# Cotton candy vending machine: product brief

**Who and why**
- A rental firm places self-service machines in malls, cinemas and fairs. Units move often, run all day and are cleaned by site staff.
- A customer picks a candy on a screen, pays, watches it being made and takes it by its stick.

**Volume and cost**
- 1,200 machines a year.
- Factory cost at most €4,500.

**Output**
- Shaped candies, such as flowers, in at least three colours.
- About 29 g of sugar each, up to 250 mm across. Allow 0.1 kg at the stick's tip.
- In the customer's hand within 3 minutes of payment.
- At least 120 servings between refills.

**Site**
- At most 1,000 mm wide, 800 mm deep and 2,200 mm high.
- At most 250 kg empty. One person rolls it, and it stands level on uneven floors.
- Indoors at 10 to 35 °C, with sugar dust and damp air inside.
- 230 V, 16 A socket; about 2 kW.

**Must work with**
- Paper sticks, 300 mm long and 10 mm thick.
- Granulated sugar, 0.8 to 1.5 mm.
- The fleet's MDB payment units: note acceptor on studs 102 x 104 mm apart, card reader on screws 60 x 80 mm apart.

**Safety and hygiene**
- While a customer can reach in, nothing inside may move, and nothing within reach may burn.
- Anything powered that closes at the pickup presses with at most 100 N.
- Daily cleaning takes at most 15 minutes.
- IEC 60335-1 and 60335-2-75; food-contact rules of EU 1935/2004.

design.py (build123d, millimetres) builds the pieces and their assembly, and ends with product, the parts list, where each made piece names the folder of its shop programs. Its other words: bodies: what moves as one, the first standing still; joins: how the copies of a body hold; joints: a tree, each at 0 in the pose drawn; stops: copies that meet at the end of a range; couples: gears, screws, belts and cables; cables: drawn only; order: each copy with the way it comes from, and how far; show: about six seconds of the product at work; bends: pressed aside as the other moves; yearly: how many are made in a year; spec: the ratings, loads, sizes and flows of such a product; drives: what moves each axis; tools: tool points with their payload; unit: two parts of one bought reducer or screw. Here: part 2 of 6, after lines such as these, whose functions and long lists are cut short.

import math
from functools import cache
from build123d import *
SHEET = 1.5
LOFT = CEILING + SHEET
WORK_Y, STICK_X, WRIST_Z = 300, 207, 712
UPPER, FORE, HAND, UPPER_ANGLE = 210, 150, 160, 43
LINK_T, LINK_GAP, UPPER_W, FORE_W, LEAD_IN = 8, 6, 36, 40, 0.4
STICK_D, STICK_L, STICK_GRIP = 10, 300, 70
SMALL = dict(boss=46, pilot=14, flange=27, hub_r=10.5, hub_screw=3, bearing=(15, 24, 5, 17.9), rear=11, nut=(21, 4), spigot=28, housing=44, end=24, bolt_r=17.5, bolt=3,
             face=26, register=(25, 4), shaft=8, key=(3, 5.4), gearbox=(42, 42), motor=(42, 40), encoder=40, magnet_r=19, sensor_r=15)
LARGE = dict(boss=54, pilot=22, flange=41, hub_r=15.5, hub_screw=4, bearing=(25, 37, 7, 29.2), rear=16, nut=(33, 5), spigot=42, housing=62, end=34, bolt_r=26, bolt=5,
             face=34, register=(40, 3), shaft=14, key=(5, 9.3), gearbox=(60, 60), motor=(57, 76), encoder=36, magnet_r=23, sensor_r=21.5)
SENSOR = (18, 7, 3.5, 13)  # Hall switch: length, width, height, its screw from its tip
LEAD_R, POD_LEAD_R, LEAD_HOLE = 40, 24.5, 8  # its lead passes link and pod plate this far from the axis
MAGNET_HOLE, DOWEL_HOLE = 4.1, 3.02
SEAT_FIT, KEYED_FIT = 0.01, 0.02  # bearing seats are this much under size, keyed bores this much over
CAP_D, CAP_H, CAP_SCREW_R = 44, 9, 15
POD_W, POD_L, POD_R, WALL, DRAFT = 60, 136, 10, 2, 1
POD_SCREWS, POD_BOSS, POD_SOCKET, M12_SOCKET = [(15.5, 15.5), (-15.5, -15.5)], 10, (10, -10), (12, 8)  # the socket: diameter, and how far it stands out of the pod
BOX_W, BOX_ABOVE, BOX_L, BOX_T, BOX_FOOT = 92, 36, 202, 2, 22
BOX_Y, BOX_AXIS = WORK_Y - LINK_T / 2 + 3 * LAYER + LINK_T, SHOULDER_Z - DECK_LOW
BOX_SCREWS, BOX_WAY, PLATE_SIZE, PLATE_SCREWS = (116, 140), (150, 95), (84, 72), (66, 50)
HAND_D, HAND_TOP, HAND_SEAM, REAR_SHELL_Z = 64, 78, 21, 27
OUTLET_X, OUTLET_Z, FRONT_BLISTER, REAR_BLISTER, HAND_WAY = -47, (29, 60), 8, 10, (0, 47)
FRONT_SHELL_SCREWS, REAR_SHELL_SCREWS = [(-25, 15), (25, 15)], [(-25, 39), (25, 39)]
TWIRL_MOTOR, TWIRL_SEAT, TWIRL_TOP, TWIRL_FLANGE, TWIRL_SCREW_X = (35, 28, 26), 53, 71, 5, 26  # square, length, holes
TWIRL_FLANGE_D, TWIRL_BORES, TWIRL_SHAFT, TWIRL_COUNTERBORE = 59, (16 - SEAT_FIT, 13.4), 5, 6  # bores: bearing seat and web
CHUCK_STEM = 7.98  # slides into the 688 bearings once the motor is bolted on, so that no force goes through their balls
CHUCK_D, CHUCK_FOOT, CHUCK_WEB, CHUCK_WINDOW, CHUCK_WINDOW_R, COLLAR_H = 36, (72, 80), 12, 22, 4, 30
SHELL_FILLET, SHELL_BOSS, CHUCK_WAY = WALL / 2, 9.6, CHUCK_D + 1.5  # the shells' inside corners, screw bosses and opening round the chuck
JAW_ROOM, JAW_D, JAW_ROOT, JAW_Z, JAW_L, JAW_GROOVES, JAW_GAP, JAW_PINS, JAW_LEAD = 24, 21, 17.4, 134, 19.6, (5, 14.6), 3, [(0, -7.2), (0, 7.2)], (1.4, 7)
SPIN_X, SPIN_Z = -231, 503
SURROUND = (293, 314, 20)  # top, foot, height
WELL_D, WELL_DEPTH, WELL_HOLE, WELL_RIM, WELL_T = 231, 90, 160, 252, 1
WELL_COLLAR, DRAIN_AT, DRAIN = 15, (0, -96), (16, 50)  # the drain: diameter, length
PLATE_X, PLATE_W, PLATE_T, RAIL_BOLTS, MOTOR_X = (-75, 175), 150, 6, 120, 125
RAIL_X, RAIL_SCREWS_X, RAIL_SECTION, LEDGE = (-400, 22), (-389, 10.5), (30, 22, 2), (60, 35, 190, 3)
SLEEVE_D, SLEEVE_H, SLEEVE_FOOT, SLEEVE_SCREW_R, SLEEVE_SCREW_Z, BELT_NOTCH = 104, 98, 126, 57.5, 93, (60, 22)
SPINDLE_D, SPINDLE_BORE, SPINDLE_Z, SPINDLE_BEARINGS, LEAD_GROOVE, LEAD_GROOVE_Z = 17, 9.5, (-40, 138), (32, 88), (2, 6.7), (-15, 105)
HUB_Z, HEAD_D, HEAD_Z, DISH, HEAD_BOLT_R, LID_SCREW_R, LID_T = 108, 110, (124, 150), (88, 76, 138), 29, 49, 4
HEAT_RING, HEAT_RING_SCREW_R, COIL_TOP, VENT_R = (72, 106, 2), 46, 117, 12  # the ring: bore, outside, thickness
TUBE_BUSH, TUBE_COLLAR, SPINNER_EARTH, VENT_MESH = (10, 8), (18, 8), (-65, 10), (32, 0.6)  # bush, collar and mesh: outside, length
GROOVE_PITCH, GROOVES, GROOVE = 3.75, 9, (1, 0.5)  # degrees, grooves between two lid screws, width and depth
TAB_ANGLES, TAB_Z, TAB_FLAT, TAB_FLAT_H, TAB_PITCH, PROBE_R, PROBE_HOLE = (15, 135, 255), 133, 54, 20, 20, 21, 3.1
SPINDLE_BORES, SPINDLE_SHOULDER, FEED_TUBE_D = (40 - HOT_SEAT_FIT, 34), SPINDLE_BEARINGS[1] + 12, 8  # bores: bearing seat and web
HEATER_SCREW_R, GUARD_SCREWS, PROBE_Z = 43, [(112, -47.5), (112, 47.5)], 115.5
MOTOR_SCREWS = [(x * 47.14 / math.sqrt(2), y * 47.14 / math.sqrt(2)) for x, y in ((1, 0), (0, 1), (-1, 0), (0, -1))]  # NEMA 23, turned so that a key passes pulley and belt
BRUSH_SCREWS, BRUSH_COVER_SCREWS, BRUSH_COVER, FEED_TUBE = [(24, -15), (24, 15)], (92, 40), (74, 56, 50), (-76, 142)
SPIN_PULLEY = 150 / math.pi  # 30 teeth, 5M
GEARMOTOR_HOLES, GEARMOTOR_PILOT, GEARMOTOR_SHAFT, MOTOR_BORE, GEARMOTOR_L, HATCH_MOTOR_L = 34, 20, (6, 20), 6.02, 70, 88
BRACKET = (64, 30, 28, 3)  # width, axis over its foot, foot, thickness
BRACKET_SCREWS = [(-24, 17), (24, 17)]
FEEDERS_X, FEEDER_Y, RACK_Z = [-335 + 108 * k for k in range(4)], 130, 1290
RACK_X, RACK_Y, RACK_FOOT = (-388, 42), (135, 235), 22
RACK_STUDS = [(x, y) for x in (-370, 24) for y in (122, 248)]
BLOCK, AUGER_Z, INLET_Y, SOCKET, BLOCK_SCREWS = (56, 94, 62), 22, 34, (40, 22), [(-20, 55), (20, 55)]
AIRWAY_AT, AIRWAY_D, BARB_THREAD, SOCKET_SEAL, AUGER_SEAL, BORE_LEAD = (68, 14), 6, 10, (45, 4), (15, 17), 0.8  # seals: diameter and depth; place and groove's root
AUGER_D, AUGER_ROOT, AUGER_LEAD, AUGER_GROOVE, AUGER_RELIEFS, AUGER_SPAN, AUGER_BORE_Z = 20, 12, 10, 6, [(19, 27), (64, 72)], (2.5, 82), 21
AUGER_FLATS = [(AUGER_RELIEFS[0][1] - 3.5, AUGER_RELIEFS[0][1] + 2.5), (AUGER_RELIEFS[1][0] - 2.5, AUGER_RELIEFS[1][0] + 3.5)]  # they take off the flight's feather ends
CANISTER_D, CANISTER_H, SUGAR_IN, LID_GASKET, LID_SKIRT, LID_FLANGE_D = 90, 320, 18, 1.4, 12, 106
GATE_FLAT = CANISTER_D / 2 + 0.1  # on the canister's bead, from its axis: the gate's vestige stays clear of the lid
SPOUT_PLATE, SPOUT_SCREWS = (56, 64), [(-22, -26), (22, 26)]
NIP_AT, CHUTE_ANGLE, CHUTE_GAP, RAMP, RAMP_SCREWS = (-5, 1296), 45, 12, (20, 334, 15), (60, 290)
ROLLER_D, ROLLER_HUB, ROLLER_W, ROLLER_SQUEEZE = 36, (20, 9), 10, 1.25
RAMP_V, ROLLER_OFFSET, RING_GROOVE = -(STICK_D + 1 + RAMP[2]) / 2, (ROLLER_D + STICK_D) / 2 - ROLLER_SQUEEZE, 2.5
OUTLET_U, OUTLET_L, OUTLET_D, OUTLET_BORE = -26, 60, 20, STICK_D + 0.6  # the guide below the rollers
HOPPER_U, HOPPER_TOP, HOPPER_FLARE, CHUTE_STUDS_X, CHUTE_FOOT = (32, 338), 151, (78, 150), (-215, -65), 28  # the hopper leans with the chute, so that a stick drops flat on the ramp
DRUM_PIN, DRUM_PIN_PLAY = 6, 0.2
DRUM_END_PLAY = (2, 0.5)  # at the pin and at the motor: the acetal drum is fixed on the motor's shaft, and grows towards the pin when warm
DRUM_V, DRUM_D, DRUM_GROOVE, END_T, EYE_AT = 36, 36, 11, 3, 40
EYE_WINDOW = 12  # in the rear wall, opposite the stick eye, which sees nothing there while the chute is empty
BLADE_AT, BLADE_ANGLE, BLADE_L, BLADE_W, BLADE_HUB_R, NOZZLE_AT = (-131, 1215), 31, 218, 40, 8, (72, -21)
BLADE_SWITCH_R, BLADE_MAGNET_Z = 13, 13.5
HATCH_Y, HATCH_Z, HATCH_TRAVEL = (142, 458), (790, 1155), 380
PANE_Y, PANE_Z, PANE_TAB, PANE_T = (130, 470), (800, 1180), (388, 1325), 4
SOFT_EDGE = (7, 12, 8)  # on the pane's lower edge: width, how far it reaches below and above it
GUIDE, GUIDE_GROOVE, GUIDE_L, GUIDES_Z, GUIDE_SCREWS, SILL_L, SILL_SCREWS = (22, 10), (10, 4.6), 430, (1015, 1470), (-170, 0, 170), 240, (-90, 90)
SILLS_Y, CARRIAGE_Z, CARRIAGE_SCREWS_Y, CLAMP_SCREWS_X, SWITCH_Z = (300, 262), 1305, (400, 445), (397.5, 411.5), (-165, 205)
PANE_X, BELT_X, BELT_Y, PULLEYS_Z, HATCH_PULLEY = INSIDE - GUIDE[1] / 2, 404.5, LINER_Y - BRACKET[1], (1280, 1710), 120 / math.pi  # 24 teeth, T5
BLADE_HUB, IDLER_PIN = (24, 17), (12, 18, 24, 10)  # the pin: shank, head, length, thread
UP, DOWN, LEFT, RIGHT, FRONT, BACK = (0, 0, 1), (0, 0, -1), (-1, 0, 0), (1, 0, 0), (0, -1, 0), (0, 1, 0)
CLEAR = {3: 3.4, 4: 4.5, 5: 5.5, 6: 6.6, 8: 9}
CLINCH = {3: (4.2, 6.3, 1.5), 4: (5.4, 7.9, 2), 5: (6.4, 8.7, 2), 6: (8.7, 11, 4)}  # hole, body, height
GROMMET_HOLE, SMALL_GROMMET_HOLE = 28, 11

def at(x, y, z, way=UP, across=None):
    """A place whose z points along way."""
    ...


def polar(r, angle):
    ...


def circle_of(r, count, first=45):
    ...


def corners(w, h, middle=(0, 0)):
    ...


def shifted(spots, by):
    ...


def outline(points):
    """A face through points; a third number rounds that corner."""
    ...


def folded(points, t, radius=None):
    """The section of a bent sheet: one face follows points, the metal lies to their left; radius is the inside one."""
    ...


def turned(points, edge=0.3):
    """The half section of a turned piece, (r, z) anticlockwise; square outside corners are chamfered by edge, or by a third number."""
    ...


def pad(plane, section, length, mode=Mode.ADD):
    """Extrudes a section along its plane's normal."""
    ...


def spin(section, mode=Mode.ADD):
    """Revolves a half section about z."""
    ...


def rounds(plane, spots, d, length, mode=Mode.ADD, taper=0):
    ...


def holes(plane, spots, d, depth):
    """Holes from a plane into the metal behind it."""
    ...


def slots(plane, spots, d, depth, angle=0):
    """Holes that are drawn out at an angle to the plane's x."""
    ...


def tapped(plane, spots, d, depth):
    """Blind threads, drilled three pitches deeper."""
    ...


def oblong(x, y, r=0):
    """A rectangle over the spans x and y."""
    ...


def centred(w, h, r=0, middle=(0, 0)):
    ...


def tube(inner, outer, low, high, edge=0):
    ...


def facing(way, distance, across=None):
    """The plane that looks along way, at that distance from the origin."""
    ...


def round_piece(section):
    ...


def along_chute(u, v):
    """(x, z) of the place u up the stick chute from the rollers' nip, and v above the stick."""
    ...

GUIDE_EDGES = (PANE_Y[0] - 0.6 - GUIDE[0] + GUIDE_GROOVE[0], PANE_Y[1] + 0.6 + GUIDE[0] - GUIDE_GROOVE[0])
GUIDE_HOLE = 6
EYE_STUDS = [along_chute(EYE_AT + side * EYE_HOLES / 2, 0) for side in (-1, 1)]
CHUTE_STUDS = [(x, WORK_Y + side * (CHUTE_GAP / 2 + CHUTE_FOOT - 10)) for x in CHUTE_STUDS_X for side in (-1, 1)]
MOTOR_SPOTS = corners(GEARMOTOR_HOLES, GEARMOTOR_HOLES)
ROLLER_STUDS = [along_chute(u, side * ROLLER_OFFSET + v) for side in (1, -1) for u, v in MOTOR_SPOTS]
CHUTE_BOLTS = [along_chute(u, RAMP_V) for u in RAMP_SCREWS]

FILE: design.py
def bearing_housing(size):
    """Two sealed bearings back to back, on either side of a web; the gearbox registers in its rear."""
    _, outer, width, ring = size["bearing"]
    seat, web, spigot, body, register = (outer - SEAT_FIT) / 2, (ring + outer) / 4, size["spigot"] / 2 - 0.01, size["housing"] / 2, size["register"][0] / 2 + 0.01
    step = size["rear"] + width + 1
    with BuildPart() as housing:
        spin(turned([(seat, 0.5), (spigot, 0.5), (spigot, LINK_T), (body, LINK_T), (body, size["end"]), (register, size["end"]), (register, step), (seat, step - register + seat),
                     (seat, size["rear"]), (web, size["rear"]), (web, 1 + width), (seat, 1 + width)]))
        holes(Plane.XY.offset(size["end"]), circle_of(size["bolt_r"], 4), CLEAR[size["bolt"]], size["end"] - LINK_T)
    return housing.part


def make_joint_housing():
    return bearing_housing(SMALL)


def make_shoulder_housing():
    return bearing_housing(LARGE)


def shaft_thread(size):
    start = size["rear"] + size["bearing"][2]
    return start + 0.5, start + size["nut"][1] + 1


def joint_shaft(size):
    """Keyed on the gearbox's shaft; a ring nut on its fine thread sets the bearings."""
    journal, ring, bore, pilot, flange = size["bearing"][0] / 2, size["bearing"][3] / 2 - 0.2, (size["shaft"] + KEYED_FIT) / 2, size["pilot"] / 2 - 0.01, size["flange"] / 2
    start, end = shaft_thread(size)
    front, width, reach = -LINK_GAP - 3, *size["key"]
    with BuildPart() as shaft:
        spin(turned([(bore, front), (pilot, front), (pilot, -LINK_GAP), (flange, -LINK_GAP), (flange, -1), (ring, -1), (ring, 1, 0), (journal + 0.005, 1), (journal + 0.005, start - 2, 0), (journal - 0.7, start - 2),
                     (journal - 0.7, start), (journal, start, 0), (journal, end, 0.7), (bore, end)]))
        pad(Plane.XY.offset(front), oblong((0, reach), (-width / 2, width / 2)), end - front, Mode.SUBTRACT)
        holes(Plane.XY.offset(1), circle_of(size["hub_r"], 4), size["hub_screw"], LINK_GAP + 1)
        holes(Plane.XY.offset(1), [(size["hub_r"], 0)], 3, LINK_GAP + 1)
    return shaft.part


def make_joint_shaft():
    return joint_shaft(SMALL)


def make_shoulder_shaft():
    return joint_shaft(LARGE)


def make_pod_plate():
    side = POD_W - 2 * WALL - 0.6
    with BuildPart() as plate:
        pad(Plane.XY, centred(side, side, POD_R - WALL), 2)
        holes(Plane.XY.offset(2), [(0, 0)], SMALL["register"][0] + 0.2, 2)
        holes(Plane.XY.offset(2), circle_of(SMALL["bolt_r"], 4), CLEAR[3], 2)
        holes(Plane.XY.offset(2), [(POD_LEAD_R, 0)], 3, 2)
    return plate.part


def pod_body(inset):
    lean = (POD_L - inset) * math.tan(math.radians(DRAFT))
    with BuildPart() as body:
        for z, less in ((0, inset), (POD_L - inset, inset + lean)):
            with BuildSketch(Plane.XY.offset(z)):
                RectangleRounded(POD_W - 2 * less, POD_W - 2 * less, POD_R - less)
        loft(ruled=True)
        fillet(body.edges().group_by(Axis.Z)[-1], 5 - inset)
    return body.part


def make_pod():
    with BuildPart() as pod:
        add(pod_body(0))
        add(pod_body(WALL), mode=Mode.SUBTRACT)
        rounds(Plane.XY.offset(POD_L - WALL - POD_BOSS), POD_SCREWS, 7, POD_BOSS + 1, taper=-DRAFT)
        holes(Plane.XY.offset(POD_L), POD_SCREWS, CLEAR[3], WALL + POD_BOSS)
        holes(Plane.XY.offset(POD_L), [POD_SOCKET], M12_SOCKET[0] + 0.5, WALL)
    return pod.part


def cap_body(inset):
    r, top = CAP_D / 2 - inset, CAP_H - inset
    return round_piece(outline([(0, 0), (r, 0), (r - top * math.tan(math.radians(2)), top, 3 - inset), (0, top)]))


def make_joint_cap():
    spots = circle_of(CAP_SCREW_R, 2, 90)
    with BuildPart() as cap:
        add(cap_body(0))
        add(cap_body(WALL), mode=Mode.SUBTRACT)
        rounds(Plane.XY, spots, 6.4, CAP_H - 1, taper=-DRAFT)
        rounds(Plane.XY, spots, CLEAR[3] + 0.2, CAP_H, Mode.SUBTRACT, 0.7)
    return cap.part


def shell_body(inset, low, outlet):
    """Half of the hand's round body with its side blister; it stands on z = 0, and the stick runs along y."""
    r, top, seam, sunk = HAND_D / 2 - inset, HAND_TOP - inset, HAND_SEAM + inset, LINK_T / 2
    lean = r * math.tan(math.radians(2))
    side = [(0, low - 2 * inset), (r, low - 2 * inset)] if low else [(0, 0.5 - r), (r - 0.5, 0.5 - r, r - 0.5), (r - 0.5, seam - 0.5), (r, seam)]
    with BuildPart() as blister:
        with BuildSketch():
            add(oblong((OUTLET_X + inset, -15), (OUTLET_Z[0] + inset, OUTLET_Z[1] - inset), 3.5 - inset))
        extrude(amount=outlet - inset, taper=2)
        fillet(blister.edges().group_by(Axis.Z)[-1], SHELL_FILLET + WALL - inset)  # keeps the wall even
    with BuildPart() as body:
        with BuildSketch(Plane.XY.offset(-sunk)):
            add(outline([*side, (r, top - lean, 3.5 - inset), (0, top)]))
        revolve(axis=Axis((0, 0, -sunk), (0, 1, 0)))
        split(bisect_by=Plane.XY)
        add(blister.part)
        fillet([edge for edge in body.edges(Select.NEW) if edge.center().Z > 0.1], SHELL_FILLET)  # the blister's root
    return body.part


def shell_hollow(low, outlet, screws):
    """The room under a shell, round its screw wells, and the chuck's way out."""
    with BuildPart() as hollow:
        add(shell_body(WALL, low, outlet))
        rounds(Plane.XY, screws, SHELL_BOSS, HAND_D / 2, Mode.SUBTRACT, -DRAFT)
        roots = [edge for edge in hollow.edges().filter_by(GeomType.BSPLINE) if min(math.dist(tuple(edge.center())[:2], screw) for screw in screws) < SHELL_BOSS / 2 + 0.5]
        fillet(roots, SHELL_FILLET)
        rounds(Plane.XZ.offset(5 - HAND_TOP), [(0, -LINK_T / 2)], CHUCK_WAY, -8)
    return hollow.part


def shell(low, outlet, screws, hand):
    """hand: 1 for the front shell, -1 for the rear one, which is drawn mirrored and has a cable hole."""
    with BuildPart() as piece:
        add(shell_body(0, low, outlet))
        add(shell_hollow(low, outlet, screws), mode=Mode.SUBTRACT)
        rounds(Plane.XY.offset(3), screws, 6.2, HAND_D / 2, Mode.SUBTRACT, -DRAFT)
        fillet(piece.edges(Select.LAST).group_by(Axis.Z)[0], 0.3)  # clear of the screws' heads
        holes(Plane.XY.offset(3), screws, CLEAR[3], 3)
        if hand < 0:
            holes(Plane.XY.offset(HAND_D / 2), [HAND_WAY], 6, 10)
            mirror(about=Plane.YZ, mode=Mode.REPLACE)
    return piece.part


def make_front_shell():
    return shell(0, FRONT_BLISTER, FRONT_SHELL_SCREWS, 1)


def make_rear_shell():
    return shell(REAR_SHELL_Z, REAR_BLISTER, REAR_SHELL_SCREWS, -1)


TWIRL_BEARINGS = (TWIRL_SEAT + 3, TWIRL_TOP - 5)


def make_twirl_housing():
    flange, top, motor = TWIRL_TOP - TWIRL_FLANGE, Plane.XY.offset(TWIRL_TOP), corners(TWIRL_MOTOR[2], TWIRL_MOTOR[2])
    seat, web, rim = (d / 2 for d in (*TWIRL_BORES, TWIRL_FLANGE_D))
    with BuildPart() as housing:
        spin(turned([(11.02, TWIRL_SEAT), (22, TWIRL_SEAT), (22, flange), (rim, flange), (rim, TWIRL_TOP), (seat, TWIRL_TOP), (seat, TWIRL_BEARINGS[1]), (web, TWIRL_BEARINGS[1]),
                     (web, TWIRL_BEARINGS[0] + 5), (seat, TWIRL_BEARINGS[0] + 5), (seat, TWIRL_SEAT + 2.5), (11.02, TWIRL_SEAT + 2.5)]))
        holes(top, motor, CLEAR[3], TWIRL_TOP - TWIRL_SEAT)
        holes(top, motor, TWIRL_COUNTERBORE, 4)
        holes(top, [(side * TWIRL_SCREW_X, 0) for side in (-1, 1)], CLEAR[3], TWIRL_FLANGE)
    return housing.part


def chuck_section():
    r, collar = CHUCK_D / 2, HAND - COLLAR_H
    return turned([(0, CHUCK_FOOT[1] - 2), (TWIRL_SHAFT / 2, CHUCK_FOOT[1] - 2), (TWIRL_SHAFT / 2, TWIRL_BEARINGS[0]), (CHUCK_STEM / 2, TWIRL_BEARINGS[0]), (CHUCK_STEM / 2, TWIRL_TOP), (5.2, TWIRL_TOP, 0), (5.2, CHUCK_FOOT[0]), (r, CHUCK_FOOT[0]), (r, HAND, 0.5),
                   (JAW_ROOM / 2, HAND), (JAW_ROOM / 2, JAW_Z), (STICK_D / 2 + 0.2, JAW_Z), (STICK_D / 2 + 0.2, collar - 2), (0, collar - 2)])


def make_chuck():
    """Stem, flinger foot, two struts with the stick between them, and the collar that holds the jaws."""
    collar, seat = HAND - COLLAR_H, HAND - STICK_GRIP
    with BuildPart() as chuck:
        spin(chuck_section())
        for side in (-1, 1):
            pad(Plane.YZ.offset(side * CHUCK_WEB / 2), oblong((-CHUCK_D, CHUCK_D), (CHUCK_FOOT[1], collar)), side * CHUCK_D, Mode.SUBTRACT)
        pad(Plane.YZ.offset(-CHUCK_WEB / 2), oblong((-CHUCK_WINDOW / 2, CHUCK_WINDOW / 2), (seat, collar), CHUCK_WINDOW_R), CHUCK_WEB, Mode.SUBTRACT)
        holes(Plane.XY.offset(JAW_Z), JAW_PINS, 2, JAW_Z - collar + 1)
        holes(facing(BACK, CHUCK_D / 2), [(0, -sum(CHUCK_FOOT) / 2)], 3, CHUCK_D / 2)
    return chuck.part


def make_chuck_funnel():
    return round_piece(turned([(STICK_D / 2 + 0.2, 0), (JAW_ROOM / 2 + 0.035, 0), (JAW_ROOM / 2 + 0.035, 6), (JAW_ROOM / 2 - 1.5, 6), (STICK_D / 2 + 0.2, 1)]))


def ring_grooves(places, r, floor):
    half = RING_GROOVE / 2
    return [corner for z in places for corner in ((r, z - half), (floor, z - half), (floor, z + half), (r, z + half))]


def jaw_section():
    bore, r, floor = STICK_D / 2, JAW_D / 2, JAW_ROOT / 2
    return turned([(bore, 0), (r, 0), *ring_grooves(JAW_GROOVES, r, floor), (r, JAW_L), (bore + JAW_LEAD[0], JAW_L), (bore, JAW_L - JAW_LEAD[1])], 0)


def make_jaw():
    """Two soft O-rings press each jaw on the stick with 5 N. Empty, the jaws lie on two pins as high as they are, with their mouth 11.8 wide."""
    with BuildPart() as jaw:
        spin(jaw_section())
        split(bisect_by=Plane.YZ.offset(JAW_GAP / 2))
    return jaw.part


def make_box_side():
    """Front and right side of the shoulder box, with a foot."""
    half, bend = BOX_W / 2, 2 * BOX_T + 0.5
    with BuildPart() as box:
        pad(Plane.XY.offset(bend), folded([(-half, 0), (half, 0), (half, BOX_L)], BOX_T), BOX_AXIS + BOX_ABOVE - BOX_T - bend)
        pad(Plane.XZ.offset(-BOX_L), folded([(half - BOX_T, 2 * bend), (half - BOX_T, 0), (half + BOX_FOOT, 0)], BOX_T), BOX_L - 2 * bend)
        holes(Plane.XZ, [(0, BOX_AXIS)], LARGE["housing"] + 1, BOX_T)
        holes(Plane.XZ, corners(*PLATE_SCREWS, (0, BOX_AXIS)), CLINCH[5][0], BOX_T)
        holes(Plane.XY.offset(BOX_T), corners(*BOX_SCREWS, (0, BOX_L / 2))[2:], CLEAR[6], BOX_T)
    return box.part


def make_box_top():
    """Top and left side of the shoulder box, with a foot."""
    half, top = BOX_W / 2, BOX_AXIS + BOX_ABOVE
    with BuildPart() as box:
        pad(Plane.XZ.offset(-BOX_L), folded([(half, top), (-half, top), (-half, BOX_T), (-half - BOX_FOOT, BOX_T)], BOX_T), BOX_L - BOX_T)
        holes(Plane.YZ.offset(BOX_T - half), [BOX_WAY], GROMMET_HOLE, BOX_T)
        holes(Plane.XY.offset(BOX_T), corners(*BOX_SCREWS, (0, BOX_L / 2))[:2], CLEAR[6], BOX_T)
    return box.part


# Spinner
def surround_section():
    top, foot, height = SURROUND
    return [(WELL_D / 2 + 4, SHEET), (top / 2 - 1, SHEET), (foot / 2 - 1.3, height)]


def make_surround():
    """Drawn top down, as it is spun."""
    return round_piece(folded(surround_section()[::-1], SHEET, 3))


def well_section():
    return [(WELL_HOLE / 2, 0), (WELL_D / 2, 0), (WELL_D / 2, WELL_DEPTH), (WELL_RIM / 2, WELL_DEPTH)]


def make_well():
    """Hangs in the surround by its rim, and lifts out for washing. Rinse water and syrup stay outside its collar, and run down its drain into the bucket."""
    with BuildPart() as well:
        spin(folded(well_section()[::-1], WELL_T, 3))
        holes(Plane.XY.offset(WELL_T), [DRAIN_AT], DRAIN[0] - 2 * WELL_T, 2 * WELL_T)
    return well.part


def make_well_collar():
    return round_piece(tube(WELL_HOLE, WELL_HOLE + 2 * WELL_T, 0, WELL_COLLAR))


def make_well_drain():
    return round_piece(tube(DRAIN[0] - 2 * WELL_T, DRAIN[0], -DRAIN[1], 0))


def make_spinner_rail():
    width, height, t = RAIL_SECTION
    with BuildPart() as rail:
        pad(Plane.YZ.offset(RAIL_X[0]), folded([(width / 2, -height), (width / 2, 0), (-width / 2, 0), (-width / 2, -height)], t), RAIL_X[1] - RAIL_X[0])
        holes(Plane.XY, [(x, 0) for x in (*RAIL_SCREWS_X, SPIN_X - RAIL_BOLTS / 2, SPIN_X + RAIL_BOLTS / 2)], 7, t)
    return rail.part


def make_spinner_plate():
    with BuildPart() as plate:
        pad(Plane.XY, oblong(PLATE_X, (-PLATE_W / 2, PLATE_W / 2), 10), -PLATE_T)
        holes(Plane.XY, [(0, 0)], 25.2, PLATE_T)
        slots(Plane.XY, [(MOTOR_X, 0)], 25.4, PLATE_T)
        holes(Plane.XY, corners(RAIL_BOLTS, RAIL_BOLTS), CLEAR[6], PLATE_T)
        slots(Plane.XY, shifted(MOTOR_SCREWS, (MOTOR_X, 0)), CLEAR[4], PLATE_T)
        holes(Plane.XY, circle_of(SLEEVE_SCREW_R, 4) + GUARD_SCREWS + corners(*BRUSH_COVER_SCREWS) + [SPINNER_EARTH], 4, PLATE_T)
        holes(Plane.XY, BRUSH_SCREWS, 3, PLATE_T)
    return plate.part


def make_spindle_sleeve():
    r = SLEEVE_D / 2
    with BuildPart() as sleeve:
        spin(turned([(r - 3, 0), (SLEEVE_FOOT / 2, 0), (SLEEVE_FOOT / 2, 4), (r, 4), (r, SLEEVE_H), (r - 3, SLEEVE_H)], 0.5))
        pad(Plane.XY, oblong((0, SLEEVE_FOOT), (-BELT_NOTCH[0] / 2, BELT_NOTCH[0] / 2)), BELT_NOTCH[1], Mode.SUBTRACT)
        holes(Plane.XY.offset(4), circle_of(SLEEVE_SCREW_R, 4), CLEAR[4], 4)
        for way in (LEFT, RIGHT, FRONT, BACK):
            holes(facing(way, r, UP), [(SLEEVE_SCREW_Z, 0)], CLEAR[4], 4)
    return sleeve.part


def make_spindle_housing():
    low, high, disc, (seat, web) = SPINDLE_BEARINGS[0], SPINDLE_SHOULDER, SLEEVE_D / 2 - 3.03, (d / 2 for d in SPINDLE_BORES)
    with BuildPart() as housing:
        spin(turned([(seat, low), (26, low), (26, high - 12), (disc, high - 12), (disc, SLEEVE_H), (SLEEVE_D / 2, SLEEVE_H), (SLEEVE_D / 2, high), (seat, high), (seat, high - 12), (web, high - 12), (web, low + 12), (seat, low + 12)], 0.5))
        holes(Plane.XY.offset(high), circle_of(HEATER_SCREW_R, 4), 4, 12)
        for way in (LEFT, RIGHT, FRONT, BACK):
            tapped(facing(way, disc, UP), [(SLEEVE_SCREW_Z, 0)], 4, 7)
    return housing.part


def make_spindle():
    """Hollow for the sugar tube, which a bush at each end keeps on its axis; the probe's lead is laid in its groove before the bearings go on."""
    r, bore, shoulder, seat, bush = SPINDLE_D / 2, SPINDLE_BORE / 2, SPINDLE_SHOULDER, (TUBE_BUSH[0] - SEAT_FIT) / 2, SPINDLE_Z[1] - TUBE_BUSH[1]
    with BuildPart() as spindle:
        spin(turned([(bore, SPINDLE_Z[0] + TUBE_BUSH[1], 0), (seat, SPINDLE_Z[0] + TUBE_BUSH[1]), (seat, SPINDLE_Z[0], 0.8), (r - 0.015, SPINDLE_Z[0], 0.5), (r - 0.015, SPINDLE_BEARINGS[0] - 1), (r + 0.005, SPINDLE_BEARINGS[0]), (r + 0.005, shoulder), (11, shoulder), (11, HUB_Z),
                     (r - 0.01, HUB_Z), (r - 0.01, SPINDLE_Z[1], 0.5), (seat, SPINDLE_Z[1]), (seat, bush), (bore, bush, 0)]))
        with BuildSketch(Plane.YZ.offset(LEAD_GROOVE[1])):
            SlotCenterPoint((0, sum(LEAD_GROOVE_Z) / 2), (0, LEAD_GROOVE_Z[1]), LEAD_GROOVE[0])
        extrude(amount=r, mode=Mode.SUBTRACT)
    return spindle.part


def make_head_hub():
    """Stainless, with a ring of holes, to keep the head's heat from the bearings. It carries the probe, which the head lifts off."""
    r, flange = SPINDLE_D / 2, HEAD_Z[0] - 8
    with BuildPart() as hub:
        spin(turned([(r, HUB_Z), (16, HUB_Z), (16, flange), (35, flange), (35, HEAD_Z[0]), (14.98, HEAD_Z[0]), (14.98, DISH[2]), (r, DISH[2])]))
        holes(Plane.XY.offset(DISH[2]), circle_of(11.75, 12, 0), 2, 6)
        holes(Plane.XY.offset(HEAD_Z[0]), circle_of(HEAD_BOLT_R, 4), 5, 8)
        holes(Plane.XY.offset(HEAD_Z[0]), [(PROBE_R, 0)], PROBE_HOLE, 8)
        holes(facing(LEFT, 16, UP), [(HUB_Z + 4, 0)], 4, 12)
    return hub.part


GROOVE_ANGLES = [45 * sector + GROOVE_PITCH * (k - GROOVES // 2) for sector in range(8) for k in range(GROOVES)]


def make_head():
    """Sugar melts in the dish, and leaves as threads by the grooves under the lid, which are too low for its grains of 0.8 to 1.5."""
    r, (low, top), (mouth, floor, dish) = HEAD_D / 2, HEAD_Z, DISH
    with BuildPart() as head:
        spin(turned([(15, low), (r, low), (r, top, 0), (mouth / 2, top), (floor / 2, dish), (15, dish)]))
        with BuildSketch(Plane.XY.offset(top)):
            with Locations(*[Rot(0, 0, angle) * Pos((mouth / 2 + r) / 2, 0) for angle in GROOVE_ANGLES]):
                Rectangle(r - mouth / 2 + 3, GROOVE[0])
        extrude(amount=-GROOVE[1], mode=Mode.SUBTRACT)
        holes(Plane.XY.offset(dish), circle_of(HEAD_BOLT_R, 4), CLEAR[5], dish - low)
        tapped(Plane.XY.offset(top), circle_of(LID_SCREW_R, 8, 22.5), 4, 7)
        holes(facing(DOWN, -low), [(PROBE_R, 0)], PROBE_HOLE, 10)
        tapped(facing(DOWN, -low), circle_of(HEAT_RING_SCREW_R, 6, -45), 4, 7.5)
        for angle in TAB_ANGLES:
            side = facing((*polar(1, angle), 0), TAB_FLAT, UP)
            pad(side, oblong((low, low + TAB_FLAT_H), (-15, 15)), 2, Mode.SUBTRACT)
            tapped(side, [(TAB_Z, 0)], 4, 6)
    return head.part


def make_heat_ring():
    """Magnetic stainless: the coil under it heats it, and it heats the head."""
    bore, outside, t = HEAT_RING
    with BuildPart() as ring:
        spin(tube(bore, outside, -t, 0))
        holes(Plane.XY, circle_of(HEAT_RING_SCREW_R, 6), CLEAR[4], t)
    return ring.part


def make_head_lid():
    """The air that brings the sugar leaves by its vents; a mesh under them keeps the grains in."""
    with BuildPart() as lid:
        spin(turned([(0, 0), (HEAD_D / 2, 0, 0), (HEAD_D / 2, LID_T, 1), (0, LID_T)]))
        holes(Plane.XY.offset(LID_T), circle_of(LID_SCREW_R, 8, 22.5), CLEAR[4], LID_T)
        holes(Plane.XY.offset(LID_T), circle_of(VENT_R, 12, 0), 2, LID_T)
        holes(Plane.XY.offset(LID_T), [(0, 0)], 4, LID_T)
    return lid.part


def make_fan_tab():
    """Lifts the floss out of the well."""
    with BuildPart() as tab:
        pad(Plane.XZ.offset(-8), folded([(-5, 0), (8, 0), (8, 18)], 1), 16)
        holes(Plane.XY.offset(1), [(0, 0)], CLEAR[4], 1)
    return tab.part


def hat(width, height, foot, t):
    """A channel with two feet that lie on 0."""
    half = width / 2
    return folded([(-half - foot, 0), (-half + t, 0), (-half + t, height - t), (half - t, height - t), (half - t, 0), (half + foot, 0)], t)


def make_belt_guard():
    """Keeps fingers and drips off the belt."""
    width, height, start, end, flap = 80, 32, 50.5, 163, 72
    with BuildPart() as guard:
        pad(Plane.YZ.offset(start), hat(width, height, 13, SHEET), end - start)
        pad(Plane.XZ.offset(-flap / 2), folded([(end + 4, 1), (end + 4, height), (start - 10, height)], SHEET), flap)
        holes(Plane.XY.offset(height), [(0, 0)], SLEEVE_D + 6, SHEET)
        holes(Plane.XY.offset(SHEET), GUARD_SCREWS, CLEAR[4], SHEET)
    return guard.part


def make_brush_cover():
    width, length, height = BRUSH_COVER
    with BuildPart() as cover:
        pad(Plane.XZ.offset(-length / 2), hat(width, height, 16, SHEET), length)
        holes(Plane.XY.offset(SHEET), corners(*BRUSH_COVER_SCREWS), CLEAR[4], SHEET)
        holes(Plane.XY.offset(height), [(0, 0)], SMALL_GROMMET_HOLE, SHEET)
    return cover.part


def make_feed_tube():
    """Only the spindle's bushes set its line: it floats in the cover's grommet, on which its collar rests."""
    return round_piece(tube(FEED_TUBE_D - 2, FEED_TUBE_D, *FEED_TUBE))


# Sugar feeders
def make_sugar_rack():
    middle, width, height = sum(RACK_Y) / 2, RACK_Y[1] - RACK_Y[0], RACK_Z - LOFT
    with BuildPart() as rack:
        pad(Plane((RACK_X[0], middle, 0), BACK, RIGHT), hat(width, height, RACK_FOOT, SHEET), RACK_X[1] - RACK_X[0])
        holes(Plane.XY.offset(SHEET), RACK_STUDS, CLEAR[4], SHEET)
        holes(Plane.XY.offset(height), [spot for x in FEEDERS_X for spot in shifted(BLOCK_SCREWS, (x, FEEDER_Y))], CLEAR[4], SHEET)
    return rack.part


def make_auger_block():
    """Air blows across the end of the auger, and takes the sugar along."""
    width, length, height = BLOCK
    r, depth, top = AUGER_D / 2 + 0.1, AUGER_SPAN[1] + 1, Plane.XY.offset(height)
    with BuildPart() as block:
        pad(Plane.XY, oblong((-width / 2, width / 2), (0, length)), height)
        add(at(0, 0, AUGER_Z, BACK) * round_piece(outline([(0, 0), (r + BORE_LEAD, 0), (r, BORE_LEAD), (r, depth), (0, depth)])), mode=Mode.SUBTRACT)
        holes(top, [(0, INLET_Y)], *SOCKET_SEAL)
        holes(top, [(0, INLET_Y)], SOCKET[0] + 0.6, SOCKET[1])
        holes(top, [(0, INLET_Y)], SUGAR_IN, height - AUGER_Z)
        for side in (-1, 1):
            mouth = Plane(at(side * width / 2, *AIRWAY_AT, (side, 0, 0)))
            holes(mouth, [(0, 0)], 10, BARB_THREAD + 2)  # M10 x 1 for the hose barb
            holes(mouth, [(0, 0)], 9, BARB_THREAD + 5)
            holes(mouth, [(0, 0)], AIRWAY_D, width / 2)
        tapped(Plane.XZ, shifted(MOTOR_SPOTS, (0, AUGER_Z)), 3, 8)
        tapped(facing(DOWN, 0), [(x, -y) for x, y in BLOCK_SCREWS], 4, 10)
        tapped(top, shifted(SPOUT_SCREWS, (0, INLET_Y)), 3, 8)
    return block.part


def make_spout_plate():
    """Closes the groove of the spout's seal."""
    with BuildPart() as plate:
        pad(Plane.XY, centred(*SPOUT_PLATE, 3), SHEET)
        holes(Plane.XY.offset(SHEET), [(0, 0)], SOCKET[0] + 1.4, SHEET)
        holes(Plane.XY.offset(SHEET), SPOUT_SCREWS, CLEAR[3], SHEET)
    return plate.part


def auger_section():
    r, root, (start, end) = AUGER_D / 2, AUGER_ROOT / 2, AUGER_SPAN
    seal = [(*corner, 0) for corner in ring_grooves(AUGER_SEAL[:1], r, AUGER_SEAL[1] / 2)]
    reliefs = [p for a, b in AUGER_RELIEFS for p in ((r, a, 0), (root - 0.5, a), (root - 0.5, b), (r, b, 0))]
    return turned([(0, AUGER_BORE_Z), (MOTOR_BORE / 2, AUGER_BORE_Z), (MOTOR_BORE / 2, start), (r, start), *seal, *reliefs, (r, end), (0, end)])


def make_auger():
    """Meters about 0.85 g of sugar a turn: a serving of 29 g in 35 s."""
    r, root, first = AUGER_D / 2, AUGER_ROOT / 2, AUGER_RELIEFS[0][0] + 1
    with BuildPart() as half_turn:
        with BuildSketch(Plane.XZ):
            add(oblong((root, r + 1), (first, first + AUGER_GROOVE)))
        sweep(path=Edge.make_helix(AUGER_LEAD, AUGER_LEAD / 2, r, (0, 0, first)), is_frenet=True)
    with BuildPart() as auger:
        spin(auger_section())
        for k in range(2 * (AUGER_RELIEFS[1][0] + 1 - first) // AUGER_LEAD):
            add(Pos(0, 0, k * AUGER_LEAD / 2) * Rot(0, 0, 180 * k) * half_turn.part, mode=Mode.SUBTRACT)
        for span in AUGER_FLATS:
            pad(Plane.XZ.offset(root - 1), oblong((-r, r), span), r, Mode.SUBTRACT)
        holes(facing(RIGHT, r, UP), [(9, 0)], 3, r)
    return auger.part


def canister_side():
    r = CANISTER_D / 2
    return [(SOCKET[0] / 2 - 0.2, 0), (SOCKET[0] / 2 + 0.2, SOCKET[1] + 2), (r - 5, SOCKET[1] + 40), (r, CANISTER_H)]


def make_canister():
    """Holds 1.2 kg of sugar, and is refilled in place. The conveying air lifts it with 5 N, or 7.5 at the relief valve's 0.06 bar; its seal grips it with 11 or more."""
    r = CANISTER_D / 2
    with BuildPart() as canister:
        spin(folded(canister_side(), WALL, 4))
        spin(outline([(r - WALL + 0.1, CANISTER_H - 4), (r - 0.1, CANISTER_H - 4), (r + 1, CANISTER_H - 2.9), (r + 1, CANISTER_H), (r - WALL + 0.1, CANISTER_H)]))  # the bead that holds the lid
        split(bisect_by=Plane.XY.offset(CANISTER_H), keep=Keep.BOTTOM)
        split(bisect_by=Plane.YZ.offset(GATE_FLAT), keep=Keep.BOTTOM)
    return canister.part

def make_canister_lid():
    """Snaps 0.4 under the canister's bead; a thumb under its flange peels it off with about 15 N."""
    r, catch, low, flange = CANISTER_D / 2 + 1.1, -LID_GASKET - 3, -LID_SKIRT, LID_FLANGE_D / 2
    with BuildPart() as lid:
        spin(outline([(r + 0.15, low), (flange, low), (flange - 0.1, low + WALL, 0.8), (r + 0.2 + WALL, low + WALL, 1), (r + WALL, WALL, 2.5), (0, WALL), (0, 0),
                      (r - 0.1, 0, 0.5), (r, catch), (r - 0.5, catch - 0.5), (r - 0.5, catch - 1.2), (r + 0.05, catch - 3.5)]))
    return lid.part


# Stick feeder
def hopper_side(flare):
    """(y, v) up one inner face of the hopper; it shrouds the drum right down to the chute, so that a stick stays in the groove until it can fall."""
    gap, shroud = CHUTE_GAP / 2, DRUM_D / 2 + 1
    slope = DRUM_V - round(shroud * math.sqrt(2))
    return [(gap, slope - 2), (gap, slope + gap), (shroud, slope + shroud), (shroud, DRUM_V + 12), (flare, DRUM_V + 12 + round(0.7 * (flare - shroud))), (flare, HOPPER_TOP)]


def across_chute(u, v=0, y=0):
    """The place whose z looks down the chute, with its y above the stick."""
    x, z = along_chute(u, v)
    return at(x, y, z, (polar(1, -CHUTE_ANGLE)[0], 0, polar(1, -CHUTE_ANGLE)[1]))


def chute_wall(side):
    """side: 1 behind the stick, -1 in front of it."""
    gap, face = side * CHUTE_GAP / 2, Plane.XZ.offset(-side * CHUTE_GAP / 2 + SHEET * (side < 0))
    cheek, top, step = ROLLER_OFFSET + 26, DRUM_V - 26, HOPPER_U[0] - END_T - 1
    foot = -OUTLET_U - (NIP_AT[1] - LOFT - 5) / math.sin(math.radians(CHUTE_ANGLE))
    web = [along_chute(u, v) for u, v in ((OUTLET_U, foot), (OUTLET_U, cheek), (step, cheek), (step, top), (HOPPER_U[1], top), (HOPPER_U[1], -25))]
    (left, _), (right, _) = web[-1], web[0]
    with BuildPart() as wall:
        pad(face, outline([*web, (left, LOFT + 5)]), -SHEET)
        pad(Plane.YZ.offset(left), folded([(gap + side * CHUTE_FOOT, LOFT), (gap, LOFT), (gap, LOFT + 6)][::-side], SHEET), right - left)
        pad(Plane(across_chute(HOPPER_U[1])), folded([(side * y, v) for y, v in hopper_side(HOPPER_FLARE[side > 0])][::-side], SHEET), HOPPER_U[1] - HOPPER_U[0])
        holes(Plane.XY.offset(LOFT + SHEET), shifted(CHUTE_STUDS[side > 0 :: 2], (0, -WORK_Y)), CLEAR[4], SHEET)
        holes(face, CHUTE_BOLTS, CLEAR[4], SHEET)
        holes(face, [along_chute(0, v) for v in (ROLLER_OFFSET, -ROLLER_OFFSET)], GEARMOTOR_PILOT + 0.2 if side > 0 else 7, SHEET)
        holes(face, ROLLER_STUDS if side > 0 else EYE_STUDS, 3, SHEET)
        holes(face, [along_chute(EYE_AT, 0)], EYE_WINDOW if side > 0 else 5, SHEET)
    return wall.part


def make_chute_front():
    return chute_wall(-1)


def make_chute_rear():
    return chute_wall(1)


def hopper_end(bore, screws):
    """The lower end is cut away under the drum, up to the groove's floor, so that a stick has nothing to drag on as it falls."""
    front, rear = ([(side * (y + 5), v - DRUM_V - 3 * (k < 2)) for k, (y, v) in enumerate(hopper_side(flare)[-2:], 1)] for side, flare in zip((-1, 1), HOPPER_FLARE))
    half, floor, low = CHUTE_GAP / 2 + 1, DRUM_GROOVE - DRUM_D / 2 + 0.5, -25
    gate = [] if screws else [(-half, low), (-half, floor, 3), (half, floor, 3), (half, low)]
    with BuildPart() as end:
        pad(Plane.XY, outline([(-26, low, 4), *gate, (26, low, 4), (26, 8), *rear, *front[::-1], (-26, 8)]), END_T)
        holes(Plane.XY.offset(END_T), [(0, 0)], bore, END_T)
        if screws:
            holes(Plane.XY.offset(END_T), screws, 3, END_T)
    return end.part


def make_hopper_end():
    return hopper_end(DRUM_PIN, None)


def make_hopper_motor_end():
    return hopper_end(DRUM_D + 1, MOTOR_SPOTS)


def make_stick_ramp():
    with BuildPart() as ramp:
        pad(Plane.YZ.offset(RAMP[0]), centred(RAMP[2], CHUTE_GAP), RAMP[1] - RAMP[0])
        holes(Plane.XY.offset(CHUTE_GAP / 2), [(u, 0) for u in RAMP_SCREWS], CLEAR[4], CHUTE_GAP)
    return ramp.part


DRUM_L = HOPPER_U[1] - HOPPER_U[0] - sum(DRUM_END_PLAY)


def make_stick_drum():
    """Its groove takes one stick from the hopper, and drops it on the ramp half a turn later. It creeps at 10 rpm, and stops when the eye sees the stick."""
    with BuildPart() as drum:
        rounds(Plane.YZ, [(0, 0)], DRUM_D, DRUM_L)
        pad(Plane.YZ, oblong((-DRUM_GROOVE / 2, DRUM_GROOVE / 2), (DRUM_D / 2 - DRUM_GROOVE, DRUM_D)), DRUM_L, Mode.SUBTRACT)
        holes(Plane.YZ.offset(DRUM_L), [(0, 0)], GEARMOTOR_SHAFT[0], 18)
        holes(facing(LEFT, 0), [(0, 0)], DRUM_PIN + DRUM_PIN_PLAY, 18)
        holes(facing(DOWN, DRUM_D / 2), [(DRUM_L - 8, 0)], 3, DRUM_D / 2)
    return drum.part


def make_feed_roller():
    d, width = ROLLER_HUB
    with BuildPart() as hub:
        spin(tube(GEARMOTOR_SHAFT[0], d, -width / 2, width / 2))
        pad(Plane.XY.offset(-width / 2), oblong((-3, 3), (GEARMOTOR_SHAFT[0] / 2 - 0.5, 4)), width)
    return hub.part


def make_roller_tyre():
    """A stick presses each tyre in by 1.25, with 28 N. Both are driven, and push it with 33 N at a friction of 0.6; the jaws take 5 to 11."""
    return round_piece(tube(ROLLER_HUB[0], ROLLER_D, -ROLLER_W / 2, ROLLER_W / 2, 0.5))


def make_stick_guide():
    """Keeps the stick's tip within 1 of its line, as far out as the chuck waits."""
    r, bore = OUTLET_D / 2, OUTLET_BORE / 2
    return round_piece(outline([(CHUTE_GAP / 2 + 0.3, 0), (r, 0), (r, OUTLET_L), (bore, OUTLET_L), (bore, 8)]))


# Blade and hatch
def bracket():
    width, height, foot, t = BRACKET
    with BuildPart() as piece:
        pad(Plane.YZ.offset(-width / 2), folded([(-22, -t), (height, -t), (height, foot)], t), width)
        holes(Plane.XZ.offset(t - height), BRACKET_SCREWS, CLEAR[4], t)
    return piece.part


def make_motor_bracket():
    with BuildPart() as piece:
        add(bracket())
        holes(Plane.XY, [(0, 0)], GEARMOTOR_PILOT + 0.2, BRACKET[3])
        holes(Plane.XY, MOTOR_SPOTS + [(BLADE_SWITCH_R + SENSOR[3], 0)], 3, BRACKET[3])
    return piece.part


def make_idler_bracket():
    with BuildPart() as piece:
        add(bracket())
        slots(Plane.XY, [(0, 0)], 5.2, BRACKET[3])
    return piece.part


def make_blade():
    r, (x, y) = BLADE_W / 2, NOZZLE_AT
    with BuildPart() as blade:
        with BuildSketch():
            add(outline([(-r, -r, r), (x - 7, -r), (x - 7, y - 7, 1), (x + 7, y - 7, 1), (x + 7, -r), (BLADE_L, -r, 25), (BLADE_L, r, 2), (-r, r, r)]))
            add(centred(15, 15, 1, (x, -2)), mode=Mode.SUBTRACT)
        extrude(amount=SHEET)
        holes(Plane.XY.offset(SHEET), circle_of(BLADE_HUB_R, 2, 0), CLEAR[3], SHEET)
    return blade.part


BLADE_MAGNET = Location(facing((*polar(1, 180 - BLADE_ANGLE), 0), BLADE_HUB[0] / 2, UP)) * Pos(BLADE_MAGNET_Z, 0)


def make_blade_hub():
    with BuildPart() as hub:
        spin(tube(MOTOR_BORE, BLADE_HUB[0], 0, BLADE_HUB[1], 0.3))
        tapped(facing(DOWN, 0), circle_of(BLADE_HUB_R, 2, 0), 3, 7.5)
        holes(facing(BACK, BLADE_HUB[0] / 2, UP), [(9, 0)], 3, BLADE_HUB[0] / 2)
        holes(Plane(BLADE_MAGNET), [(0, 0)], MAGNET_HOLE, 2)
    return hub.part


def make_nozzle_holder():
    """Its two ears keep floss off the mist nozzle between them."""
    with BuildPart() as holder:
        pad(Plane.XZ.offset(-7), folded([(-11, 6), (-11, 0), (11, 0), (11, 6)], SHEET), 14)
        for x in (-11, 11 - SHEET):
            pad(Plane.YZ.offset(x), oblong((-18, 18), (5, 16), 2), SHEET)
        holes(Plane.YZ.offset(11), [(0, 9)], CLEAR[4], 22)
    return holder.part


def make_hatch_pane():
    (front, rear), (low, high), (tab, top) = PANE_Y, PANE_Z, PANE_TAB
    with BuildPart() as pane:
        pad(Plane.YZ.offset(-PANE_T / 2), outline([(front, low, 4), (rear, low, 4), (rear, top, 6), (tab, top, 6), (tab, high, 6), (front, high, 8)]), PANE_T)
        holes(Plane.YZ.offset(PANE_T / 2), [(y, CARRIAGE_Z) for y in CARRIAGE_SCREWS_Y], 5, PANE_T)  # for brass inserts
    return pane.part


def make_hatch_edge():
    """Comes down flat on the sill, level with the opening's edge, so that nothing shears."""
    (width, below, above), (front, rear) = SOFT_EDGE, HATCH_Y
    plane, half = Plane.XZ.offset(1 - front), width / 2
    with BuildPart() as edge:
        pad(plane, outline([(-half, -below, 2), (half, -below, 2), (half, above), (-half, above)]), front - rear - 2)
        pad(plane, [oblong((-PANE_T / 2, PANE_T / 2), (0, above)), oblong((1.2 - half, half - 1.2), (1.2 - below, -1.5), 1)], front - rear - 2, Mode.SUBTRACT)
    return edge.part


def guide_profile():
    (width, t), (deep, slot) = GUIDE, GUIDE_GROOVE
    return [(0, 0), (width, 0), (width, (t - slot) / 2), (width - deep, (t - slot) / 2), (width - deep, (t + slot) / 2), (width, (t + slot) / 2), (width, t), (0, t)]


def guide(length, screws, switches=()):
    t = GUIDE[1]
    with BuildPart() as bar:
        pad(Plane.YZ.offset(-length / 2), outline(guide_profile()), length)
        holes(Plane.XY.offset(t), [(x, GUIDE_HOLE) for x in screws], 4, t)
        if switches:
            holes(Plane.XY.offset(t), [(x, GUIDE_HOLE) for x in switches], 3, t)
    return bar.part


def make_hatch_guide():
    return guide(GUIDE_L, GUIDE_SCREWS, (SWITCH_Z[0] + SENSOR[3], SWITCH_Z[1] - SENSOR[3]))


def make_hatch_sill():
    return guide(SILL_L, SILL_SCREWS)


BELT_FRONT = BELT_Y - HATCH_PULLEY / 2 - 1.1


def make_hatch_carriage():
    pane = PANE_X - PANE_T / 2
    with BuildPart() as carriage:
        pad(Plane.XY.offset(-8), outline([(pane - 14, CARRIAGE_SCREWS_Y[0] - 7), (pane, CARRIAGE_SCREWS_Y[0] - 7), (pane, 457), (pane - 9, 457, 3.5), (pane - 9, BELT_FRONT), (BELT_X - 13, BELT_FRONT), (BELT_X - 13, BELT_FRONT - 6), (pane - 14, BELT_FRONT - 6, 3)]), 16)
        holes(Plane.YZ.offset(pane), [(y, 0) for y in CARRIAGE_SCREWS_Y], CLEAR[4], 14)
        holes(Plane.XZ.offset(6 - BELT_FRONT), [(x, 0) for x in CLAMP_SCREWS_X], CLEAR[3], 6)
        holes(Plane.YZ.offset(pane - 9), [(GUIDE_EDGES[1] - GUIDE_HOLE, 0)], MAGNET_HOLE, 2)
    return carriage.part


def make_belt_clamp():
    with BuildPart() as clamp:
        pad(Plane.XY, centred(24, 16, 2), 3)
        holes(Plane.XY.offset(3), [(x - BELT_X, 0) for x in CLAMP_SCREWS_X], 3, 3)
    return clamp.part


def make_idler_pin():
    """Its foot stands on both sides of the bracket's slot, wide enough not to rock under the belt's pull."""
    d, head, length, depth = IDLER_PIN
    r = d / 2 - 0.02
    with BuildPart() as pin:
        spin(turned([(0, 0), (r, 0), (r, length - 2.7), (head / 2, length - 2.7), (head / 2, length), (0, length)]))
        tapped(facing(DOWN, 0), [(0, 0)], 5, depth)
    return pin.part


# Standard parts
def hexagon(flats):
    return outline(circle_of(flats / math.sqrt(3), 6, 0))


def shank(d, length):
    return [(0, -length), (0.38 * d, -length), (d / 2, 0.12 * d - length), (d / 2, 0)]


@cache
def standard(name):
    """A fastener by its piece's name, such as "Cap screw M3x12"."""
    kind, size = name.rsplit(" ", 1)
    d, length = (*[float(n) for n in size.lstrip("M").split("x")], 0)[:2]
    key, flats = {3: 2.5, 4: 3, 5: 4, 6: 5}.get(d), {3: 5.5, 4: 7, 5: 8, 6: 10, 8: 13}.get(d)
    with BuildPart() as piece:
        if kind == "Cap screw":
            head = {3: 5.5, 4: 7, 5: 8.5, 6: 10}[d] / 2
            spin(outline([*shank(d, length), (head, 0), (head, 0.9 * d), (head - 0.1 * d, d), (0, d)]))
            pad(Plane.XY.offset(d), hexagon(key), -0.55 * d, Mode.SUBTRACT)
        elif kind == "Button screw":
            spin(outline([*shank(d, length), (0.95 * d, 0), (0.95 * d, 0.08 * d), (0.72 * d, 0.55 * d, 0.5 * d), (0, 0.55 * d)]))
            pad(Plane.XY.offset(0.55 * d), hexagon(0.62 * d), -0.35 * d, Mode.SUBTRACT)
        elif kind == "Tapping screw":
            spin(outline([(0, -length), (0.1 * d, -length), (d / 2, 0.8 * d - length), (d / 2, 0), (3.3, 0), (3.3, 1.7), (2.25, 2.9), (0, 2.9)]))
            for w, h in ((3.4, 0.8), (0.8, 3.4)):
                pad(Plane.XY.offset(2.9), centred(w, h), -1.6, Mode.SUBTRACT)
        elif kind == "Bolt":
            spin(outline([*shank(d, length), (0, 0)]))
            pad(Plane.XY, hexagon(flats), {5: 3.5, 6: 4, 8: 5.3}[d])
        elif kind == "Set screw":
            spin(outline([*shank(d, length), (0, 0)]))
            pad(Plane.XY, hexagon(d / 2), -0.45 * d, Mode.SUBTRACT)
        elif kind == "Nut":
            pad(Plane.XY, hexagon(flats), height := {3: 2.4, 4: 3.2, 6: 5.2}[d])
            holes(Plane.XY.offset(height), [(0, 0)], d, height)
        elif kind == "Clinch nut":
            hole, body, height = CLINCH[d]
            spin(outline([(d / 2, -0.9), (hole / 2, -0.9), (hole / 2, 0), (body / 2, 0), (body / 2, height), (d / 2, height)]))
        elif kind == "Standoff":
            spin(tube(d, {3: 4.2, 4: 7.1}[d], 0, length))
        elif kind == "Insert":
            spin(tube(d, d + 1, -length, 0))
        elif kind in ("Washer", "Nylon washer", "Spring washer"):
            spin(tube(*{4: (4.3, 9, 0, 0.5), 5: (5.3, 10, 0, 1), 6: (6.4, 12, 0, 1.6)}[d]))
        elif kind == "O-ring":
            with BuildSketch(Plane.XZ):
                with Locations(((d + length) / 2, 0)):
                    Circle(length / 2)
            revolve()
        else:  # pins, magnets and studs
            spin(turned([(0, 0), (d / 2, 0, 0.3 * (kind in ("Dowel", "Grooved pin"))), (d / 2, length), (0, length)]))
    return piece.part


BEARINGS = {"688": (8, 16, 5, 10.6), "6802": SMALL["bearing"], "6805": LARGE["bearing"], "6203": (17, 40, 12, 24.4)}


def make_inner_ring(name):
    bore, _, width, ring = BEARINGS[name]
    return round_piece(tube(bore, ring, 0, width, 0.3))


def make_outer_ring(name):
    _, outside, width, ring = BEARINGS[name]
    return round_piece(tube(ring + 0.5, outside, 0, width, 0.3))


def make_ring_nut(size):
    (outside, height), bore, ring = size["nut"], size["bearing"][0] / 2, size["bearing"][3] / 2 - 0.2
    with BuildPart() as nut:
        spin(outline([(bore, 0), (ring, 0), (ring, 0.5), (outside / 2, 0.5), (outside / 2, height), (bore, height)]))
        with BuildSketch(Plane.XY.offset(height)):
            with PolarLocations(outside / 2, 4):
                Rectangle(2.4, 3)
        extrude(amount=0.5 - height, mode=Mode.SUBTRACT)
    return nut.part


def make_panel_nut(d, flats):
    with BuildPart() as nut:
        pad(Plane.XY, hexagon(flats), 4)
        holes(Plane.XY.offset(4), [(0, 0)], d, 4)
    return nut.part


def make_grommet(hole, bore, lip):
    r = hole / 2
    return round_piece(outline([(bore / 2, -1.5), (r + lip, -1.5), (r + lip, 0), (r, 0), (r, 2), (r + 0.7, 2), (r - 0.5, 3.5), (bore / 2, 3.5)]))


def make_lead_bush():
    r = LEAD_HOLE / 2
    return round_piece(outline([(r - 1, -0.8), (r + 1, -0.8), (r + 1, 0), (r, 0), (r, LINK_T), (r + 0.5, LINK_T), (r - 0.4, LINK_T + 1.2), (r - 1, LINK_T + 1.2)]))


def make_lead_sleeve():
    return round_piece(outline([(0.9, -0.6), (2.2, -0.6), (2.2, 0), (1.5, 0), (1.5, 2), (1.9, 2), (1.3, 3), (0.9, 3)]))


def make_block(w, h, t, r=0):
    with BuildPart() as block:
        pad(Plane.XY, centred(w, h, r), t)
    return block.part


# Bought drives
def motor_square(side):
    a, b = side / 2, side * 0.4
    return outline([(b, -a), (a, -b), (a, b), (b, a), (-b, a), (-a, b), (-a, -b), (-b, -a)])


def drive_depths(size):
    gearbox = size["face"] + size["gearbox"][1]
    return size["face"], gearbox, gearbox + size["motor"][1], gearbox + size["motor"][1] + size["encoder"]


def make_gearbox(size):
    (face, rear, _, _), (register, long), r, hub = drive_depths(size), size["register"], size["gearbox"][0] / 2, size["shaft"] / 2 + 2.2
    with BuildPart() as case:
        spin(turned([(hub, face - long), (register / 2, face - long), (register / 2, face), (r, face), (r, rear), (r - 6, rear), (r - 6, face + 10), (hub, face + 10)], 0.4))
        holes(facing(DOWN, -face), circle_of(size["bolt_r"], 4), size["bolt"], 8)
    return case.part


def make_gearbox_output(size):
    (face, rear, _, _), r, (width, reach), carrier = drive_depths(size), size["shaft"] / 2, size["key"], size["gearbox"][0] / 2 - 6.5
    shoulder = face - size["register"][1]
    with BuildPart() as output:
        spin(turned([(0, 2), (r, 2), (r, shoulder), (r + 2, shoulder), (r + 2, face + 10.5), (carrier, face + 10.5), (carrier, rear - 1), (r + 0.5, rear - 1), (r + 0.5, rear - 20), (0, rear - 20)]))
        pad(Plane.XY.offset(4), oblong((0, reach - 0.2), (-width / 2, width / 2)), shoulder - 7)
    return output.part


def make_stator(size):
    (_, front, rear, _), side = drive_depths(size), size["motor"][0]
    with BuildPart() as stator:
        pad(Plane.XY.offset(front), motor_square(side), rear - front)
        holes(Plane.XY.offset(rear), [(0, 0)], 0.62 * side, rear - front - 5)
        holes(Plane.XY.offset(rear), [(0, 0)], size["shaft"] + 0.4, rear - front)
    return stator.part


def make_rotor(size):
    (_, front, rear, _), r, sun = drive_depths(size), 0.31 * size["motor"][0] - 0.2, size["shaft"] / 2
    return round_piece(turned([(0, front - 19), (sun, front - 19), (sun, front + 5.5), (r, front + 5.5), (r, rear - 3), (2.5, rear - 3), (2.5, rear + 8), (0, rear + 8)]))


def make_encoder(size):
    """Spring brake and encoder, in one case."""
    _, _, front, rear = drive_depths(size)
    with BuildPart() as encoder:
        pad(Plane.XY.offset(front), motor_square(size["motor"][0]), rear - front)
        holes(facing(DOWN, -front), [(0, 0)], 5.4, 9)
        holes(Plane.XY.offset(rear), POD_SCREWS, 3, 7)
        if size is LARGE:  # the shoulder's keyed socket lies under its brake, and is plugged from the box's open end before that is bolted down
            pad(Plane.XZ.offset(size["motor"][0] / 2), centred(14, 14, 1, (0, front + 12)), 3)
        else:  # a keyed M12 socket, IEC 61076-2-101, stands out through the pod's end
            length = POD_BOSS + WALL + M12_SOCKET[1]
            rounds(Plane.XY.offset(rear), [POD_SOCKET], M12_SOCKET[0], length)
            holes(Plane.XY.offset(rear + length), [POD_SOCKET], 8.4, 6)
            pad(Plane.XY.offset(rear + length), centred(1.5, 2, 0, (POD_SOCKET[0], POD_SOCKET[1] + 4)), -6)
    return encoder.part


def make_twirl_stator():
    side, length, spacing = TWIRL_MOTOR
    with BuildPart() as stator:
        pad(Plane.XY.offset(TWIRL_SEAT), motor_square(side), -length)
        rounds(Plane.XY.offset(TWIRL_SEAT), [(0, 0)], 22, 2)
        holes(Plane.XY.offset(TWIRL_SEAT - 4), [(0, 0)], 20, length - 11)
        holes(Plane.XY.offset(TWIRL_SEAT + 2), [(0, 0)], 5.2, 7)
        holes(Plane.XY.offset(TWIRL_SEAT), corners(spacing, spacing), 3, 7)
    return stator.part


def make_twirl_rotor():
    low, tip = TWIRL_SEAT - TWIRL_MOTOR[1] + 7.3, TWIRL_SEAT + 24.5
    with BuildPart() as rotor:
        spin(turned([(0, low), (9.8, low), (9.8, TWIRL_SEAT - 4.3), (2.49, TWIRL_SEAT - 4.3), (2.49, tip), (0, tip)]))
        pad(Plane.XY.offset(tip), oblong((-3, 3), (2, 3)), -12, Mode.SUBTRACT)
    return rotor.part


def make_gearmotor(length):
    with BuildPart() as case:
        pad(Plane.XY, centred(42, 42, 3), 3)
        spin(turned([(3.1, -1.5), (GEARMOTOR_PILOT / 2, -1.5), (GEARMOTOR_PILOT / 2, 0), (16, 0, 0), (16, 30), (15, 30), (15, length - 10), (13, length - 10), (13, length), (0, length), (0, 26), (11, 26), (11, 6), (3.1, 6)], 0.4))
        holes(Plane.XY.offset(3), [(0, 0)], 6.2, 3)
        holes(Plane.XY.offset(3), MOTOR_SPOTS, CLEAR[3], 3)
    return case.part


def make_gearmotor_output():
    d, length = GEARMOTOR_SHAFT
    with BuildPart() as output:
        spin(turned([(0, -length), (d / 2, -length), (d / 2, 6.2), (10.8, 6.2), (10.8, 25.8), (0, 25.8)]))
        pad(Plane.XY.offset(-length), oblong((-d, d), (d / 2 - 0.5, d)), length - 3, Mode.SUBTRACT)
    return output.part


def make_spinner_stator():
    with BuildPart() as stator:
        pad(Plane.XY, Rot(0, 0, 45) * centred(57, 57, 4), -8)
        holes(Plane.XY, [(0, 0)], 8.2, 8)
        spin(turned([(0, -95), (28, -95, 2), (28, 0, 0), (12.5, 0), (12.5, 2), (4.1, 2), (4.1, -10), (14, -10), (14, -80), (0, -80)]))
        holes(Plane.XY, MOTOR_SCREWS, 4, 8)
    return stator.part


def make_spinner_rotor():
    with BuildPart() as rotor:
        spin(turned([(0, -79.7), (13.7, -79.7), (13.7, -10.3), (4, -10.3), (4, 33), (0, 33)]))
        pad(Plane.XY.offset(33), oblong((-5, -3.5), (-4, 4)), -18, Mode.SUBTRACT)
    return rotor.part


SPIN_BELT, SPIN_SET_Z = (7, 16), 23


def make_spinner_pulley(bore, top, flanged):
    r, (low, high) = SPIN_PULLEY / 2 - 0.57, SPIN_BELT
    with BuildPart() as pulley:
        rim = [(26, low - 2), (26, low - 1), (r, low - 1), (r, high + 1), (26, high + 1), (26, high + 2)] if flanged else [(r - 0.5, low - 2), (r, low - 1.5), (r, high + 2)]
        spin(outline([(bore / 2, low - 2), *rim, (16, high + 2), (16, 27), (11, 27), (11, top), (bore / 2, top)]))
        holes(facing(LEFT, 16, UP), [(SPIN_SET_Z, 0)], 4, 16)
    return pulley.part


def make_hatch_pulley(bore, screw):
    r = HATCH_PULLEY / 2 - 0.4
    with BuildPart() as pulley:
        spin(outline([(bore / 2, 0), (11, 0), (11, 7), (22, 7), (22, 8), (r, 8), (r, 19), (22, 19), (22, 20), (bore / 2, 20)]))
        if screw:
            holes(facing(RIGHT, 11, UP), [(3.5, 0)], 3, 11)
    return pulley.part


def make_belt(centres, inside, t, width):
    with BuildPart() as belt:
        with BuildSketch():
            with Locations((centres / 2, 0)):
                SlotCenterToCenter(centres, inside + 2 * t)
                SlotCenterToCenter(centres, inside, mode=Mode.SUBTRACT)
        extrude(amount=width)
    return belt.part
